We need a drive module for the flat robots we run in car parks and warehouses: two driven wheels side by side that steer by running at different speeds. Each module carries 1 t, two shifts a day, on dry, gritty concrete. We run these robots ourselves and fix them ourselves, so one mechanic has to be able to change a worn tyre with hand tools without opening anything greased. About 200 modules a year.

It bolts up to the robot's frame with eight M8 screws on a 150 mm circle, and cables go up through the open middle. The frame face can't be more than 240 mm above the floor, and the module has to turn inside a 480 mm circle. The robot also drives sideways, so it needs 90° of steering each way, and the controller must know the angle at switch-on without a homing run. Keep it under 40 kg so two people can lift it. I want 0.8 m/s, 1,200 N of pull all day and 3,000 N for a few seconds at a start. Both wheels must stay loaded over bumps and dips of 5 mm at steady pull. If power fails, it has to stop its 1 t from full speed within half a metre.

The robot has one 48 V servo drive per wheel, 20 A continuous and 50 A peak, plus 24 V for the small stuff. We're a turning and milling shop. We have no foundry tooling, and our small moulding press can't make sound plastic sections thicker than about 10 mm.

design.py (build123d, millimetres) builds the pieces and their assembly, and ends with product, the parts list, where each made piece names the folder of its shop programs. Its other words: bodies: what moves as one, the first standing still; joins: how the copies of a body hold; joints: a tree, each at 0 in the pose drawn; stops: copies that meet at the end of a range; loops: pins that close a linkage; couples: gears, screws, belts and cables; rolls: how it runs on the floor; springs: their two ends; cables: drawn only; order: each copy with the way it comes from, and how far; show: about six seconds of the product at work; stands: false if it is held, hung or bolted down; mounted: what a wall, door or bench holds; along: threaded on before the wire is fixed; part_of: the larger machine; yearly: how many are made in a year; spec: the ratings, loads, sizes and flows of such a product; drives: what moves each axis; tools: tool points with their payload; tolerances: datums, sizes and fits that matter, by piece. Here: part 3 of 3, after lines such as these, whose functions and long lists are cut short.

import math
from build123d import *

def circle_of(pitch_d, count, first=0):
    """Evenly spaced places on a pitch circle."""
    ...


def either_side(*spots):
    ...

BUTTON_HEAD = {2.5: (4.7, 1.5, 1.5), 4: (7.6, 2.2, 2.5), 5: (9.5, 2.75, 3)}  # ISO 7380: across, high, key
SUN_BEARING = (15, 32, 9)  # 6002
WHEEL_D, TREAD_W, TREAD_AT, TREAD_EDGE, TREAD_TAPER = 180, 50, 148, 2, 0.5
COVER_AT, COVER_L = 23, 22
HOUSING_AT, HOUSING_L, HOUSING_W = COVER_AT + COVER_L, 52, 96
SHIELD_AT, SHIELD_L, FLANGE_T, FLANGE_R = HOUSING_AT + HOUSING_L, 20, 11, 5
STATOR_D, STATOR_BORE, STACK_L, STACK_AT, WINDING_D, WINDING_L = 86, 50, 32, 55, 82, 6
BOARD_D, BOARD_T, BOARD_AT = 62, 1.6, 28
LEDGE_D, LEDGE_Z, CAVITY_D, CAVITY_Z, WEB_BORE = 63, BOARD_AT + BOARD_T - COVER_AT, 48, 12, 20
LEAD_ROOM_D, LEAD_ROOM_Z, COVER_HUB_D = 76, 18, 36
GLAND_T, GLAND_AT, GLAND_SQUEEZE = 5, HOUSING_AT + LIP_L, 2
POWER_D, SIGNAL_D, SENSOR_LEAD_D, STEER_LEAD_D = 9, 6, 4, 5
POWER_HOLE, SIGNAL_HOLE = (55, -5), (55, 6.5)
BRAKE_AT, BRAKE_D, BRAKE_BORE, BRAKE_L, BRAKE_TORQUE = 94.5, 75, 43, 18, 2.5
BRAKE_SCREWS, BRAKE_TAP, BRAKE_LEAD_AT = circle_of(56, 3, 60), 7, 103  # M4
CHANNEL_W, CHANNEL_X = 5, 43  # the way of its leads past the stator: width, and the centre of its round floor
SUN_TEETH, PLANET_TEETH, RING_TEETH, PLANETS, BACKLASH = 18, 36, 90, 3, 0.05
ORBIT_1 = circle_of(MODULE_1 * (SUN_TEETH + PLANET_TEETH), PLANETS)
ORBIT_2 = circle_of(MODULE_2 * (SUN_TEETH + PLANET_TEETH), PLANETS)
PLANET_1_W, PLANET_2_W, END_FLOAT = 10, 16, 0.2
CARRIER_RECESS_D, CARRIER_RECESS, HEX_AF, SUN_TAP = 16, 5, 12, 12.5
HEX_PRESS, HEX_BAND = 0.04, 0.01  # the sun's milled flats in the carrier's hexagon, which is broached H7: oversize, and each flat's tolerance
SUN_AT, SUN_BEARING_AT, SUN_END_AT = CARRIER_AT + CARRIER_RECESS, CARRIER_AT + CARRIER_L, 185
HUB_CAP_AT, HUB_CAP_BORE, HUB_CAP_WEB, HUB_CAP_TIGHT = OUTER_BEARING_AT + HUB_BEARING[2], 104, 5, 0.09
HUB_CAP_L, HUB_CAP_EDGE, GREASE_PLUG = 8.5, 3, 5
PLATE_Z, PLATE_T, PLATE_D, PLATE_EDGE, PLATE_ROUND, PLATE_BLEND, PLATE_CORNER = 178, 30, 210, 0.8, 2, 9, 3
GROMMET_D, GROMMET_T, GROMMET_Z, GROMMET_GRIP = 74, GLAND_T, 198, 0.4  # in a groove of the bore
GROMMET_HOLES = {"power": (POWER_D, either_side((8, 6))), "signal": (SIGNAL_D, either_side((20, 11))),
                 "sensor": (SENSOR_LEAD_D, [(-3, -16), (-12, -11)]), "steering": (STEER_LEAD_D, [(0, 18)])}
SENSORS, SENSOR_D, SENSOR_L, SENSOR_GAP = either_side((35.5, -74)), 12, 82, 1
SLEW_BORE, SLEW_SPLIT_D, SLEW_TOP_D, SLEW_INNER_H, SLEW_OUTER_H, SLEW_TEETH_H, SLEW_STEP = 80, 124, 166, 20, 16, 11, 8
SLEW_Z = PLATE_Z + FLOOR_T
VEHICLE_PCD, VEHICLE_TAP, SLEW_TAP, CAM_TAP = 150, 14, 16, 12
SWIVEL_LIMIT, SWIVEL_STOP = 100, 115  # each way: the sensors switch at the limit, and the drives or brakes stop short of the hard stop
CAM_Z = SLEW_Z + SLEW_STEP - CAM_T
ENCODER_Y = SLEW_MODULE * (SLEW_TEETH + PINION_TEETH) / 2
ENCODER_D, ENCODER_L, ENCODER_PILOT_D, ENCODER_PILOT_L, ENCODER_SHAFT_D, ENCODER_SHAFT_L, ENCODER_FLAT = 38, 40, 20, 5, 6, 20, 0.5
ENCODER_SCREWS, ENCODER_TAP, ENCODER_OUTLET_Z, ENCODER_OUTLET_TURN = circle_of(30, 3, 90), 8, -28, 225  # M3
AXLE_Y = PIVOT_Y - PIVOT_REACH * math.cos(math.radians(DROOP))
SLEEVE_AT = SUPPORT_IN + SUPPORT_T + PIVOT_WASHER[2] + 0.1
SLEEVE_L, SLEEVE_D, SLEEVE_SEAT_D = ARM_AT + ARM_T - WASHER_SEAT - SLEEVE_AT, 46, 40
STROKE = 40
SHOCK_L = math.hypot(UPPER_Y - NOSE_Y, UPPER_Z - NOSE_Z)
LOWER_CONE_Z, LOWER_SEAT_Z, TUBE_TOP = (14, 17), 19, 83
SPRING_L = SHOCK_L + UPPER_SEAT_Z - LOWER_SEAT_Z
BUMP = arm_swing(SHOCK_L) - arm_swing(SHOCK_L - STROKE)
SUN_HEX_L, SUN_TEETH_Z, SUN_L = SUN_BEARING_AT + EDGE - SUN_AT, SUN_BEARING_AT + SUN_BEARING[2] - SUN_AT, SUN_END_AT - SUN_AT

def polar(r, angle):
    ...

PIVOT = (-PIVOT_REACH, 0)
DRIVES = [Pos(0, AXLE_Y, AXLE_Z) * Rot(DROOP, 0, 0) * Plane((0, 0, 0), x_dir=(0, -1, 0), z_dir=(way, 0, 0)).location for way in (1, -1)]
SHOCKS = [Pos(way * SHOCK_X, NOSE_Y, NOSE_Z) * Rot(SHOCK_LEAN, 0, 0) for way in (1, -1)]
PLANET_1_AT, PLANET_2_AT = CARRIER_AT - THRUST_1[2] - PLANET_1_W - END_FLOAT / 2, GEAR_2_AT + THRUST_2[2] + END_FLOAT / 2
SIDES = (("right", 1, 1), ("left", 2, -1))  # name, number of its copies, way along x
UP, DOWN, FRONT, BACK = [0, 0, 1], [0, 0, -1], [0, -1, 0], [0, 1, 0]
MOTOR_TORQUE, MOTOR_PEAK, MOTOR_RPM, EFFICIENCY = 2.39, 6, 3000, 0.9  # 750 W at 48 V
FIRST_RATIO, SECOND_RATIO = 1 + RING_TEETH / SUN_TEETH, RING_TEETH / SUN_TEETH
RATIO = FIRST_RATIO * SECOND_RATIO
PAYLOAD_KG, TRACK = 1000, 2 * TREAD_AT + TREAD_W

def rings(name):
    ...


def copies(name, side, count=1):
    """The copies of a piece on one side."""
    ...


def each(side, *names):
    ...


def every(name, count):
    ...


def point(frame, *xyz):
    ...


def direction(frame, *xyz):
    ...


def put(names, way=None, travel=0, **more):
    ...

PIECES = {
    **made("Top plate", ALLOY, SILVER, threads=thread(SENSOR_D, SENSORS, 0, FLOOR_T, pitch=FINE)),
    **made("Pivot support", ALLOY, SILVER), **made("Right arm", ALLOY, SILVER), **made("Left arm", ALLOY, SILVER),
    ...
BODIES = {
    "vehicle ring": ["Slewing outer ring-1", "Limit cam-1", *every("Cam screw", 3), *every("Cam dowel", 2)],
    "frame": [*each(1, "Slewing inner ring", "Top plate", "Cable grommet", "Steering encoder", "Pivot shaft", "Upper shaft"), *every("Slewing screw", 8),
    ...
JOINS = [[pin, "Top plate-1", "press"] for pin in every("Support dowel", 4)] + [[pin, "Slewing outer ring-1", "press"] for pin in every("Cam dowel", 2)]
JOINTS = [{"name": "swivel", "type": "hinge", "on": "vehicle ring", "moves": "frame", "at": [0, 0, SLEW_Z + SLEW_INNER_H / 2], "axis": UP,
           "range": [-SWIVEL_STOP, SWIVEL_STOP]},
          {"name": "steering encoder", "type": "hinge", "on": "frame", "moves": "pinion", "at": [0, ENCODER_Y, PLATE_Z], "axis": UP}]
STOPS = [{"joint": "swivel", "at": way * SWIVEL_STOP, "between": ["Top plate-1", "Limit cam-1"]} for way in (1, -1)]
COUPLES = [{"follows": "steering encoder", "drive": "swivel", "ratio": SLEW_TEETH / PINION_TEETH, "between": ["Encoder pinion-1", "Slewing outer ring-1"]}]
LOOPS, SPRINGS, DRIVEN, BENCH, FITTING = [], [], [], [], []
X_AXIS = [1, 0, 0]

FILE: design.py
for side, n, way in SIDES:
    drive, shock, arm_copy = DRIVES[n - 1], SHOCKS[n - 1], f"{side.title()} arm-1"
    arm, wheel, rotor, carrier, head, strut = (f"{side} {body}" for body in ("arm", "wheel", "rotor", "carrier", "shock head", "shock"))
    first, second, first_needles, second_needles = (copies(name, n, PLANETS)
                                                    for name in ("First planet", "Second planet", "First needle bearing", "Second needle bearing"))
    BODIES[arm] = [arm_copy, *each(n, "Pivot sleeve", "Inner pivot bush", "Outer pivot bush", "Motor housing", "Front shield", "Rear cover", "Stator",
                                   "Rear bearing outer ring", "Wave washer", "Front bearing outer ring", "Shield circlip", "Shaft seal", "Motor O-ring",
                                   "Encoder board", "Encoder lid", "Cable gland", "Cable cap", "Earth screw", "Fixed ring", "Ring dowel",
                                   "Sun bearing outer ring", "Axle circlip", "Axle", "Arm O-ring", "Axle O-ring", "Axle cap", "Inboard bearing inner ring",
                                   "Outboard bearing inner ring", "Shock pin", "Shock pin washer", "Split pin", "Brake", "Earth washer"),
                   *[copy for name, count in (("Tie screw", 4), ("Board screw", 3), ("Lid screw", 3), ("Cap screw", 2), ("Motor screw", 4),
                                              ("Reducer screw", 8), ("Axle screw", 3), ("Second planet pin", 3), ("Second axle washer", 3),
                                              ("Second cap washer", 3), ("Sleeve screw", 6), ("Brake screw", 3), ("Brake O-ring", 3))
                     for copy in copies(name, n, count)]]
    BODIES[wheel] = [*each(n, "Hub", "Hub seal", "Hub cap", "Grease plug", "Inboard bearing outer ring", "Outboard bearing outer ring", "Rim", "Tread"),
                     *copies("Wheel screw", n, 8)]
    BODIES[rotor] = each(n, "Motor shaft", "Rotor", "Rear bearing inner ring", "Front bearing inner ring", "Shaft circlip", "Magnet holder", "Encoder magnet",
                         "Brake disc")
    BODIES[carrier] = [*each(n, "Carrier", "Second sun", "Sun washer", "Sun screw", "Sun bearing inner ring"),
                       *[copy for name in ("First planet pin", "First head washer", "First carrier washer") for copy in copies(name, n, PLANETS)]]
    BODIES[head] = each(n, "Shock head", "Upper eye bush", "Shock rod", "Friction band")
    BODIES[strut] = each(n, "Shock tube", "Lower eye bush", "Buffer", "Rod guide", "Spring")

    JOINS += [[*each(n, a, b), how] for a, b, how in (
        ("Stator", "Motor housing", "glue"), ("Rotor", "Motor shaft", "glue"), ("Magnet holder", "Motor shaft", "glue"),
        ("Encoder magnet", "Magnet holder", "glue"), ("Rear bearing inner ring", "Motor shaft", "press"), ("Front bearing inner ring", "Motor shaft", "press"),
        ("Sun bearing inner ring", "Second sun", "press"), ("Inboard bearing outer ring", "Hub", "press"), ("Outboard bearing outer ring", "Hub", "press"),
        ("Shaft seal", "Front shield", "press"), ("Hub seal", "Hub", "press"), ("Hub cap", "Hub", "press"), ("Inner pivot bush", "Pivot sleeve", "press"),
        ("Outer pivot bush", "Pivot sleeve", "press"), ("Lower eye bush", "Shock tube", "press"), ("Upper eye bush", "Shock head", "press"),
        ("Buffer", "Shock tube", "glue"), ("Tread", "Rim", "overmould"), ("Shaft circlip", "Motor shaft", "snap"),
        ("Shield circlip", "Front shield", "snap"), ("Axle circlip", "Axle", "snap"), ("Second sun", "Carrier", "press"))]
    JOINS += [[f"Ring dowel-{n}", arm_copy, "press"], [f"Pivot circlip-{n}", "Pivot shaft-1", "snap"],
              [f"Upper shaft circlip-{n}", "Upper shaft-1", "snap"], [f"Eye circlip-{n}", "Upper shaft-1", "snap"]]
    JOINS += [[pin, f"{holder}-{n}", "press"] for name, holder in (("First planet pin", "Carrier"), ("Second planet pin", "Axle"))
              for pin in copies(name, n, PLANETS)]
    JOINS += [[*each(n, "Spring", "Shock tube"), "rests"]]  # 920 N of preload keeps it on its two seats
    JOINS += [[cup, gear, "press"] for cup, gear in zip(first_needles + second_needles, first + second)]

    JOINTS += [
        {"name": arm, "type": "hinge", "on": "frame", "moves": arm, "at": point(drive, *PIVOT, SLEEVE_AT + SLEEVE_L / 2), "axis": [-1, 0, 0],
         "range": [0, BUMP], "holds_by": "load"},
        {"name": head, "type": "hinge", "on": "frame", "moves": head, "at": point(shock, 0, 0, SHOCK_L), "axis": X_AXIS},
        {"name": strut, "type": "slide", "on": head, "moves": strut, "at": point(shock, 0, 0, TUBE_TOP), "axis": direction(shock, 0, 0, 1),
         "range": [0, STROKE]},
        {"name": wheel, "type": "hinge", "on": arm, "moves": wheel, "at": point(drive, 0, 0, TRACK / 2), "axis": X_AXIS},
        {"name": carrier, "type": "hinge", "on": arm, "moves": carrier, "at": point(drive, 0, 0, SUN_BEARING_AT + SUN_BEARING[2] / 2), "axis": X_AXIS},
        {"name": rotor, "type": "hinge", "on": arm, "moves": rotor, "at": point(drive, 0, 0, STACK_AT + STACK_L / 2), "axis": X_AXIS}]
    for k in range(PLANETS):
        one, two = f"{side} first planet {k + 1}", f"{side} second planet {k + 1}"
        BODIES[one], BODIES[two] = [first[k], first_needles[k]], [second[k], second_needles[k]]
        JOINTS += [{"name": one, "type": "hinge", "on": carrier, "moves": one, "at": point(drive, *ORBIT_1[k], PLANET_1_AT + PLANET_1_W / 2), "axis": X_AXIS},
                   {"name": two, "type": "hinge", "on": arm, "moves": two, "at": point(drive, *ORBIT_2[k], PLANET_2_AT + PLANET_2_W / 2), "axis": X_AXIS}]
        COUPLES += [{"follows": two, "drive": wheel, "ratio": RING_TEETH / PLANET_TEETH, "between": [second[k], f"Hub-{n}"]},
                    {"follows": one, "drive": carrier, "ratio": -RING_TEETH / PLANET_TEETH, "between": [first[k], f"Fixed ring-{n}"], "planet": True}]
    COUPLES += [{"follows": carrier, "drive": f"{side} second planet 1", "ratio": -PLANET_TEETH / SUN_TEETH, "between": [f"Second sun-{n}", second[0]]},
                {"follows": rotor, "drive": carrier, "ratio": FIRST_RATIO, "between": [f"Motor shaft-{n}", first[0]], "planet": True}]
    LOOPS += [{"between": [strut, arm], "at": point(shock, 0, 0, 0), "axis": X_AXIS}]
    STOPS += [{"joint": joint, "at": at, "between": each(n, "Shock rod", stop)} for joint, end in ((arm, BUMP), (strut, STROKE))
              for at, stop in ((0, "Rod guide"), (end, "Buffer"))]
    SPRINGS += [{"copy": f"Spring-{n}", "from": [strut, point(shock, 0, 0, LOWER_SEAT_Z)], "to": [head, point(shock, 0, 0, LOWER_SEAT_Z + SPRING_L)]}]
    DRIVEN += [{"joint": wheel, "by": each(n, "Stator", "Rotor"), "rated": round(MOTOR_TORQUE * RATIO * EFFICIENCY, 1), "peak": MOTOR_PEAK * RATIO * EFFICIENCY,
                "speed": 6 * MOTOR_RPM / RATIO, "brake": True}]

    out, inward, ahead, along = [way, 0, 0], [-way, 0, 0], direction(drive, 1, 0, 0), direction(shock, 0, 0, 1)
    BENCH += [{"group": f"{side} {name}", "steps": steps} for name, steps in (
        ("motor shaft", [put(f"Motor shaft-{n}"), put(each(n, *rings("Front bearing")), out, 50), put(f"Shaft circlip-{n}", out, 40)]),
        ("stator", [put(f"Motor housing-{n}"), put(f"Stator-{n}", inward, 60)]),
        ("rear cover", [put(f"Rear cover-{n}"), put(f"Wave washer-{n}", out, 20)]),
        ("motor", [put(f"Front shield-{n}"), put(f"Shaft seal-{n}", inward, 30), put(f"@{side} motor shaft", inward, 60),
                   put(f"Shield circlip-{n}", inward, 70), put(copies("Brake O-ring", n, 3), inward, 80),
                   put(each(n, "Brake", "Brake disc"), inward, 80), put(copies("Brake screw", n, 3), out, 35),
                   put(f"Rotor-{n}", inward, 60), put(each(n, *rings("Rear bearing")), inward, 20),
                   put(f"Magnet holder-{n}", inward, 15), put(f"Encoder magnet-{n}", inward, 10), put(f"@{side} stator", inward, 75),
                   put(f"@{side} rear cover", inward, 25), put(copies("Tie screw", n, 4), inward, 90), put(f"Encoder board-{n}", inward, 15),
                   put(copies("Board screw", n, 3), inward, 15), put(f"Encoder lid-{n}", inward, 10), put(copies("Lid screw", n, 3), inward, 15),
                   put(f"Cable gland-{n}", ahead, 20), put(f"Cable cap-{n}", ahead, 25), put(copies("Cap screw", n, 2), ahead, 25),
                   *[put(copy, direction(drive, 0, 1, 0), 15) for copy in each(n, "Earth washer", "Earth screw")], put(f"Motor O-ring-{n}", out, 30)]),
        *[(gear.lower(), [put(gear), put(cup, out, 20)]) for gear, cup in zip(first + second, first_needles + second_needles)],
        ("carrier", [put(f"Carrier-{n}"), put(f"Sun washer-{n}", inward, 10), put(copies("First carrier washer", n, PLANETS), inward, 10),
                     *[put(f"@{side} {gear.lower()}", inward, 20) for gear in first],
                     put(copies("First head washer", n, PLANETS), inward, 10), put(copies("First planet pin", n, PLANETS), inward, 25)]),
        ("hub", [put(f"Hub-{n}"), put(each(n, *rings("Inboard bearing")), inward, 25), put(f"Hub seal-{n}", inward, 15)]),
        ("reducer", [put(f"Axle-{n}"), put(copies("Second planet pin", n, PLANETS), out, 35), put(each(n, *rings("Sun bearing")), inward, 35),
                     put(f"Axle circlip-{n}", inward, 25), put(f"Second sun-{n}", out, 60), put(f"@{side} carrier", inward, 25),
                     put(f"Sun screw-{n}", inward, 35), put(f"@{side} hub", out, 55), put(copies("Second axle washer", n, PLANETS), out, 45),
                     *[put(f"@{side} {gear.lower()}", out, 45) for gear in second], put(copies("Second cap washer", n, PLANETS), out, 25),
                     put(each(n, *rings("Outboard bearing")), out, 25), put(f"Axle cap-{n}", out, 25), put(copies("Axle screw", n, PLANETS), out, 40),
                     put(f"Hub cap-{n}", out, 15), put(f"Grease plug-{n}", out, 15), put(f"Axle O-ring-{n}", inward, 25)]),
        ("sleeve", [put(f"Pivot sleeve-{n}"), put(f"Inner pivot bush-{n}", inward, 25), put(f"Outer pivot bush-{n}", out, 25)]),
        ("drive", [put(arm_copy), put(f"@{side} sleeve", inward, 35), put(copies("Sleeve screw", n, 6), inward, 65),
                   put(f"Outer pivot washer-{n}", out, 10), put(f"Ring dowel-{n}", out, 30), put(f"Arm O-ring-{n}", out, 25),
                   put(f"Fixed ring-{n}", out, 25), put(f"@{side} reducer", out, 30), put(copies("Reducer screw", n, 8), inward, 40),
                   put(f"@{side} motor", inward, 80), put(copies("Motor screw", n, 4), inward, 100)]),
        ("shock head", [put(f"Shock head-{n}"), put(f"Upper eye bush-{n}", out, 35)]),
        ("piston", [put(f"Shock rod-{n}"), put(f"Friction band-{n}", in_place="opened")]),
        # The band keeps the rod drawn out, and a spring compressor holds the spring down, while the head is screwed on.
        ("shock", [put(f"Shock tube-{n}"), put(f"Lower eye bush-{n}", out, 35), put(f"Buffer-{n}", along, 75), put(f"@{side} piston", along, 30),
                   put(f"Rod guide-{n}", along, 85), put(f"Spring-{n}", along, 130), put(f"@{side} shock head", along, 25)]),
        ("wheel", [put(f"Rim-{n}"), put(f"Tread-{n}", in_place="poured")]))]
    FITTING += [put(f"Upper shaft shim-{n}", out, 55), put(f"Upper shaft circlip-{n}", out, 55), put(f"@{side} shock", out, 50),
                put(f"Eye circlip-{n}", out, 15), put(f"Inner pivot washer-{n}", out, 90), put(f"@{side} drive", out, 135),
                put(f"Pivot circlip-{n}", out, 70), put(f"Shock pin-{n}", out, 125),
                put(f"Shock pin washer-{n}", inward, 15), put(f"Split pin-{n}", ahead, 30), put(f"@{side} wheel", out, 65),
                put(copies("Wheel screw", n, 8), out, 25)]

ORDER = [
    *BENCH,
    {"group": "slewing ring",
     "steps": [put(each(1, "Slewing outer ring", "Slewing inner ring")), put(every("Cam dowel", 2), DOWN, 20), put("Limit cam-1", DOWN, 15),
               put(every("Cam screw", 3), DOWN, 20)]},
    put("Top plate-1"), put("Cable grommet-1", UP, 20), put(every("Support dowel", 4), DOWN, 15), put(every("Pivot support", 2), DOWN, 20),
    put(every("Support screw", 4), UP, 55), put(each(1, "Steering encoder", "Steering encoder shaft"), DOWN, 110), put(every("Encoder screw", 3), UP, 45),
    put("@slewing ring", UP, 25), put(every("Slewing screw", 8), DOWN, 35), put("Encoder pinion-1", UP, 30), put("Pinion set screw-1", BACK, 30),
    put(every("Limit sensor", 2), DOWN, 20), put(every("Sensor washer", 2), DOWN, 75), put(every("Sensor nut", 2), DOWN, 75),
    put("Pivot shaft-1", X_AXIS, 260), put(every("Pivot set screw", 2), FRONT, 20), put("Upper shaft-1", X_AXIS, 235), *FITTING,
]


#   48 V, 20 A rated and 50 A peak a motor, from the vehicle's two servo drives: power cable 4 x 2.5 mm2 (U, V, W, earth) to each stator,
#     with one pair of 0.35 mm2 from the winding's thermistor to the drive's overheat input, and one to the brake.
#   24 V, 0.4 A from each drive's brake output, behind the stop circuit, releases that motor's brake.
#     The stop button ramps the drives down, then opens their torque-off inputs, the contactor and the brakes' supply; without power the brakes are on.
#   5 V, 0.1 A from each drive: signal cable of five twisted pairs to J1 of its encoder board, which returns A, B, index and absolute angle as RS-422.
#   24 V, 0.1 A from the vehicle's converter: a three-core lead to each limit sensor (PNP, normally closed, to a controller input)
#     and a four-core lead to the steering encoder (RS-485 to the controller).
CORE_D, CORE_OFFSET, BUNDLE_D, STRAND_D, PILOT_CORE_D = 2.6, 1.5, 3, 1, 1.2
JACKET_AT, LEAD_TURN_R = 46.5, 11  # where the jackets end inside the cap, and the cores' turn into the motor
COIL_IN_R, COIL_OUT_R, COIL_Z = 44, 59, SLEW_Z + SLEW_INNER_H + STEER_LEAD_D / 2  # the three thin leads' slack, on the inner ring
COIL_STARTS = dict(zip(("right sensor", "steering", "left sensor"), range(40, 360, 120)))
POWER_CORES, SIGNAL_CORES = ("#20309a", "black", "#5a3a20", "#6f9a28"), ("red", "yellow", "white", "#20309a", "orange", "grey")


def run(body, *stations):
    """Stations of a cable on one body, each a place and the way the cable runs there."""
    return [[body, list(place), list(Vector(way).normalized())] for place, way in stations]


def in_motor(n, *stations):
    drive = DRIVES[n - 1]
    return run(f"{SIDES[n - 1][0]} arm", *[(point(drive, *place), direction(drive, *way)) for place, way in stations])


def through_gland(n, hole):
    return in_motor(n, ((*hole, JACKET_AT), UP), ((*hole, GLAND_AT + GLAND_T), UP))


def from_sensor(n):
    return run("frame", ((*SENSORS[n - 1], CAM_Z - SENSOR_GAP - SENSOR_L - 2), DOWN))


def through_grommet(kind, n=1):
    spot = GROMMET_HOLES[kind][1][n - 1]
    return run("frame", ((*spot, GROMMET_Z), UP), ((*spot, GROMMET_Z + GROMMET_T), UP))


def coiled(lead, steps=6):
    """One flat turn of slack round the swivel's axis, beside those of the other thin leads."""
    turns = [(COIL_IN_R + (COIL_OUT_R - COIL_IN_R) * k / steps, math.radians(COIL_STARTS[lead] + 360 * k / steps)) for k in range(steps + 1)]
    return run("vehicle ring", *[(polar(r, angle) + Vector(0, 0, COIL_Z), polar(1, angle + math.pi / 2)) for r, angle in turns])


def cable(d, through, colour="black"):
    return {"d": d, "finish": f"{colour} rubber", "through": through}


def with_bare_cores(d, through, colours, core_d, length, lift=0.0):
    """A cable and the cores that fan out of its free end."""
    body, end, way = through[-1]
    ends = Plane(end, z_dir=way)
    cores = []
    for colour, (x, y) in zip(colours, circle_of(d - core_d - 1, len(colours))):
        start, tip = ends.from_local_coords((x, y, 0)), ends.from_local_coords((2.5 * x, 2.5 * y, length)) + Vector(0, 0, lift)
        cores.append(cable(core_d, run(body, (start, way), (tip, 2 * (tip - start).normalized() - Vector(way))), colour))
    return [cable(d, through), *cores]


# The leads pass ahead of the motors, clear of them at full bump, and turn with the plate as far as its grommet.
# Above it each has a loose turn of 370 mm or more, which lies on the ring and takes the swivel's twist; the vehicle clamps only their ends
CABLES = [
    *with_bare_cores(POWER_D, through_gland(1, POWER_HOLE) + run("right arm", ((79, -79, 121), (-0.6, -0.4, 1)))
                     + run("frame", ((40, -60, 164), (-1, 0.75, 0.3)), ((15, -23, 169), (-0.25, 1, 0.05))) + through_grommet("power", 1)
                     + run("vehicle ring", ((41, -8, 235), (1, -0.2, -0.05)), ((83, 26, 227), (0, 1, -0.15)), ((42, 79, 220), (-1, 0.45, 0)),
                           ((-22, 80, 220), (-1, -0.45, 0)), ((-49, 26, 222), (0.35, -1, -0.3)), ((-20, -12, 234), (0.85, -0.35, 0.4))),
                     POWER_CORES, CORE_D, 15, 2),
    *with_bare_cores(POWER_D, through_gland(2, POWER_HOLE) + run("left arm", ((-85, -57, 109), (0.1, -0.3, 1)))
                     + run("frame", ((-48, -50, 163), (1, 0.5, 0.4)), ((-21, -20, 169), (0.5, 1, 0.05))) + through_grommet("power", 2)
                     + run("vehicle ring", ((14, 9, 238), (1, 0.15, 0.45)), ((52, 18, 243), (1, 0.45, 0)), ((78, 48, 236), (0.2, 1, -0.3)),
                           ((45, 100, 222), (-1, 0.45, -0.1)), ((-43, 90, 220), (-1, -0.75, 0)), ((-76, 14, 220), (-0.1, -1, 0))),
                     POWER_CORES, CORE_D, 20, 3),
    *with_bare_cores(SIGNAL_D, through_gland(1, SIGNAL_HOLE) + run("right arm", ((77, -52, 95), (0.05, -0.2, 1)))
                     + run("frame", ((52, -50, 152), (-0.8, 0.45, 0.8)), ((28, -18, 171), (-0.4, 1, 0.3))) + through_grommet("signal", 1)
                     + run("vehicle ring", ((34, 35, 231), (0.55, 1, 0.1)), ((37, 96, 231), (-0.55, 1, 0)), ((-31, 109, 229), (-1, -0.4, 0)),
                           ((-68, 55, 230), (0.1, -1, 0.05)), ((-22, 20, 236), (1, -0.1, 0.3)), ((33, 25, 252), (1, -0.1, 0.1))),
                     SIGNAL_CORES, STRAND_D, 42, 7),
    *with_bare_cores(SIGNAL_D, through_gland(2, SIGNAL_HOLE) + run("left arm", ((-74, -57, 110), (0.1, -0.5, 1)))
                     + run("frame", ((-56, -42, 153), (0.7, 0.7, 1)), ((-32, -14, 171), (0.65, 1, 0.4))) + through_grommet("signal", 2)
                     + run("vehicle ring", ((-4, 32, 230), (1, 0.95, 0.3)), ((33, 80, 238), (0.15, 1, 0)), ((-14, 117, 236), (-1, 0, 0)),
                           ((-64, 70, 236), (0, -1, 0)), ((-18, 32, 239), (1, -0.05, 0.25)), ((38, 34, 252), (1, 0, 0.05))),
                     SIGNAL_CORES, STRAND_D, 40, -5),
    cable(SENSOR_LEAD_D,
          from_sensor(1) + run("frame", ((22, -77, 95), (-1, 0.15, -0.05)), ((-4, -62, 118), (-0.6, 0.5, 1)), ((-9, -36, 156), (0.1, 0.65, 1)))
          + through_grommet("sensor", 1)
          + run("vehicle ring", ((5, -25, 229), (0.45, -0.2, 0.9)), ((24, -26, 242), (1, 0, 0)), ((38, -28, 231), (0.25, -0.05, -1)),
                ((39, -14, 216), (0.05, 1, -0.1))) + coiled("right sensor")),
    cable(SENSOR_LEAD_D,
          from_sensor(2) + run("frame", ((-48, -77, 96), (-1, 0.05, 0)), ((-62, -76, 111), (0.1, 0.45, 1)), ((-43, -62, 145), (0.9, 0.3, 0.8)),
                               ((-13, -34, 170), (0.25, 1, 0.6)))
          + through_grommet("sensor", 2) + run("vehicle ring", ((-19, -24, 218), (-0.2, -1, 0.05))) + coiled("left sensor")),
    cable(STEER_LEAD_D,
          run("frame", (Vector(0, ENCODER_Y, PLATE_Z + ENCODER_OUTLET_Z) + polar(ENCODER_D / 2 + 6, math.radians(ENCODER_OUTLET_TURN)), (-1, -1, 0)),
              ((-22, 70, 152), (0.2, -1, 0.15)), ((-10, 38, 163), (0.3, -0.85, 0.45)))
          + through_grommet("steering") + run("vehicle ring", ((-12, 27, 220), (-1, 0.55, 0.15))) + coiled("steering")),
]
for _, n, _ in SIDES:
    turn_x = POWER_HOLE[0] - LEAD_TURN_R
    for colour, (dx, dy) in zip(POWER_CORES, either_side((CORE_OFFSET, CORE_OFFSET), (CORE_OFFSET, -CORE_OFFSET))):
        r, y = LEAD_TURN_R + dx, POWER_HOLE[1] + dy
        CABLES.append(cable(CORE_D, in_motor(n, ((turn_x + r, y, JACKET_AT), DOWN), ((turn_x, y + 1, JACKET_AT - r), (-1, 0, 0)),
                                             ((turn_x - r, y + 1, STACK_AT - WINDING_L), UP)), colour))
    CABLES.append(cable(BUNDLE_D, in_motor(n, ((*SIGNAL_HOLE, JACKET_AT), DOWN), ((turn_x, 4.5, JACKET_AT - LEAD_TURN_R), (-1, -0.1, -0.2)),
                                           ((CAVITY_D / 2 - 3, 1, BOARD_AT + BOARD_T + 2.5), (-1, 0, -0.05))), "grey"))
    (x, y), beside, channel_x = POWER_HOLE, 2 * CORE_OFFSET, (STATOR_D + CHANNEL_W / 2) / 2
    for colour, start, dy in (("red", (x - beside, y), -0.7), ("#20309a", (x, y + beside), 0.7)):  # the brake's pair
        CABLES.append(cable(PILOT_CORE_D, in_motor(n, ((*start, JACKET_AT), DOWN), ((channel_x + 4, dy - 1, COVER_AT + LEAD_ROOM_Z - 1), (-1, 0.4, 0)),
                                                   ((channel_x, dy, HOUSING_AT), UP), ((channel_x, dy, SHIELD_AT), UP),
                                                   ((BRAKE_D / 2, dy, BRAKE_LEAD_AT), (-1, 0, 0))), colour))
    for start, dy in (((x + beside, y), 0), ((x, y - beside), 1.5)):  # the thermistor's pair
        CABLES.append(cable(PILOT_CORE_D, in_motor(n, ((*start, JACKET_AT), DOWN), ((turn_x, y + 1 + dy, JACKET_AT - LEAD_TURN_R - 3.5), (-1, 0, 0)),
                                                   ((turn_x - LEAD_TURN_R - 4, y + 1 + dy, STACK_AT - WINDING_L), UP)), "white"))

SPIN = SWIVEL_LIMIT * TRACK / WHEEL_D  # degrees of each wheel from straight ahead to the swivel's limit
product = {
    "name": "AGV differential drive wheel module",
    "yearly": 200,
    "part_of": "automated guided vehicle",
    "stands": False,
    "mounted": ["Slewing outer ring-1"],
    "pieces": PIECES,
    "bodies": BODIES,
    "joins": JOINS,
    "joints": JOINTS,
    "stops": STOPS,
    "loops": LOOPS,
    "couples": COUPLES,
    "springs": SPRINGS,
    "drives": DRIVEN,
    "tools": [{"on": "Slewing outer ring-1", "at": [0, 0, SLEW_Z + SLEW_STEP + SLEW_OUTER_H], "payload_kg": PAYLOAD_KG}],
    "rolls": {"along": FRONT, "wheels": [[f"{side} wheel", f"Tread-{n}"] for side, n, _ in SIDES]},
    "cables": CABLES,
    "order": ORDER,
    "tolerances": {"Second sun": {"features": [{"at": [x, y, SUN_HEX_L / 2], "place": HEX_BAND} for x, y in circle_of(HEX_AF + HEX_PRESS, 6, 30)]}},
    "show": [{"move": {"roll": 250}, "seconds": 1.2},
             {"move": {"right arm": 10}, "seconds": 0.5}, {"move": {"right arm": 0, "left arm": 10}, "seconds": 0.5}, {"move": {"left arm": 0}, "seconds": 0.5},
             {"move": {"swivel": SWIVEL_LIMIT, "right wheel": -SPIN, "left wheel": SPIN}, "seconds": 1.2},
             {"move": {"swivel": -SWIVEL_LIMIT, "right wheel": SPIN, "left wheel": -SPIN}, "seconds": 2},
             {"move": {"swivel": 0, "right wheel": 0, "left wheel": 0}, "seconds": 1.2}, {"move": {"roll": 0}, "seconds": 1.2}],
    "spec": {"grams": 35000,
             "volts": 48, "watts": 1500, "size": [2 * (HUB_CAP_AT + HUB_CAP_L + BUTTON_HEAD[GREASE_PLUG][1]), None, None],
             "mates": [["Slewing outer ring-1", f"PCD {VEHICLE_PCD}"]],
             "loads": [{"on": f"Tread-{n}", "newtons": 9.81 * PAYLOAD_KG / 2, "way": UP, "at": [way * TRACK / 2, AXLE_Y, 0]} for _, n, way in SIDES]
             + [{"joint": "swivel", "newton_metres": round(MOTOR_PEAK * RATIO * EFFICIENCY * TRACK / (WHEEL_D / 2))}]},
}
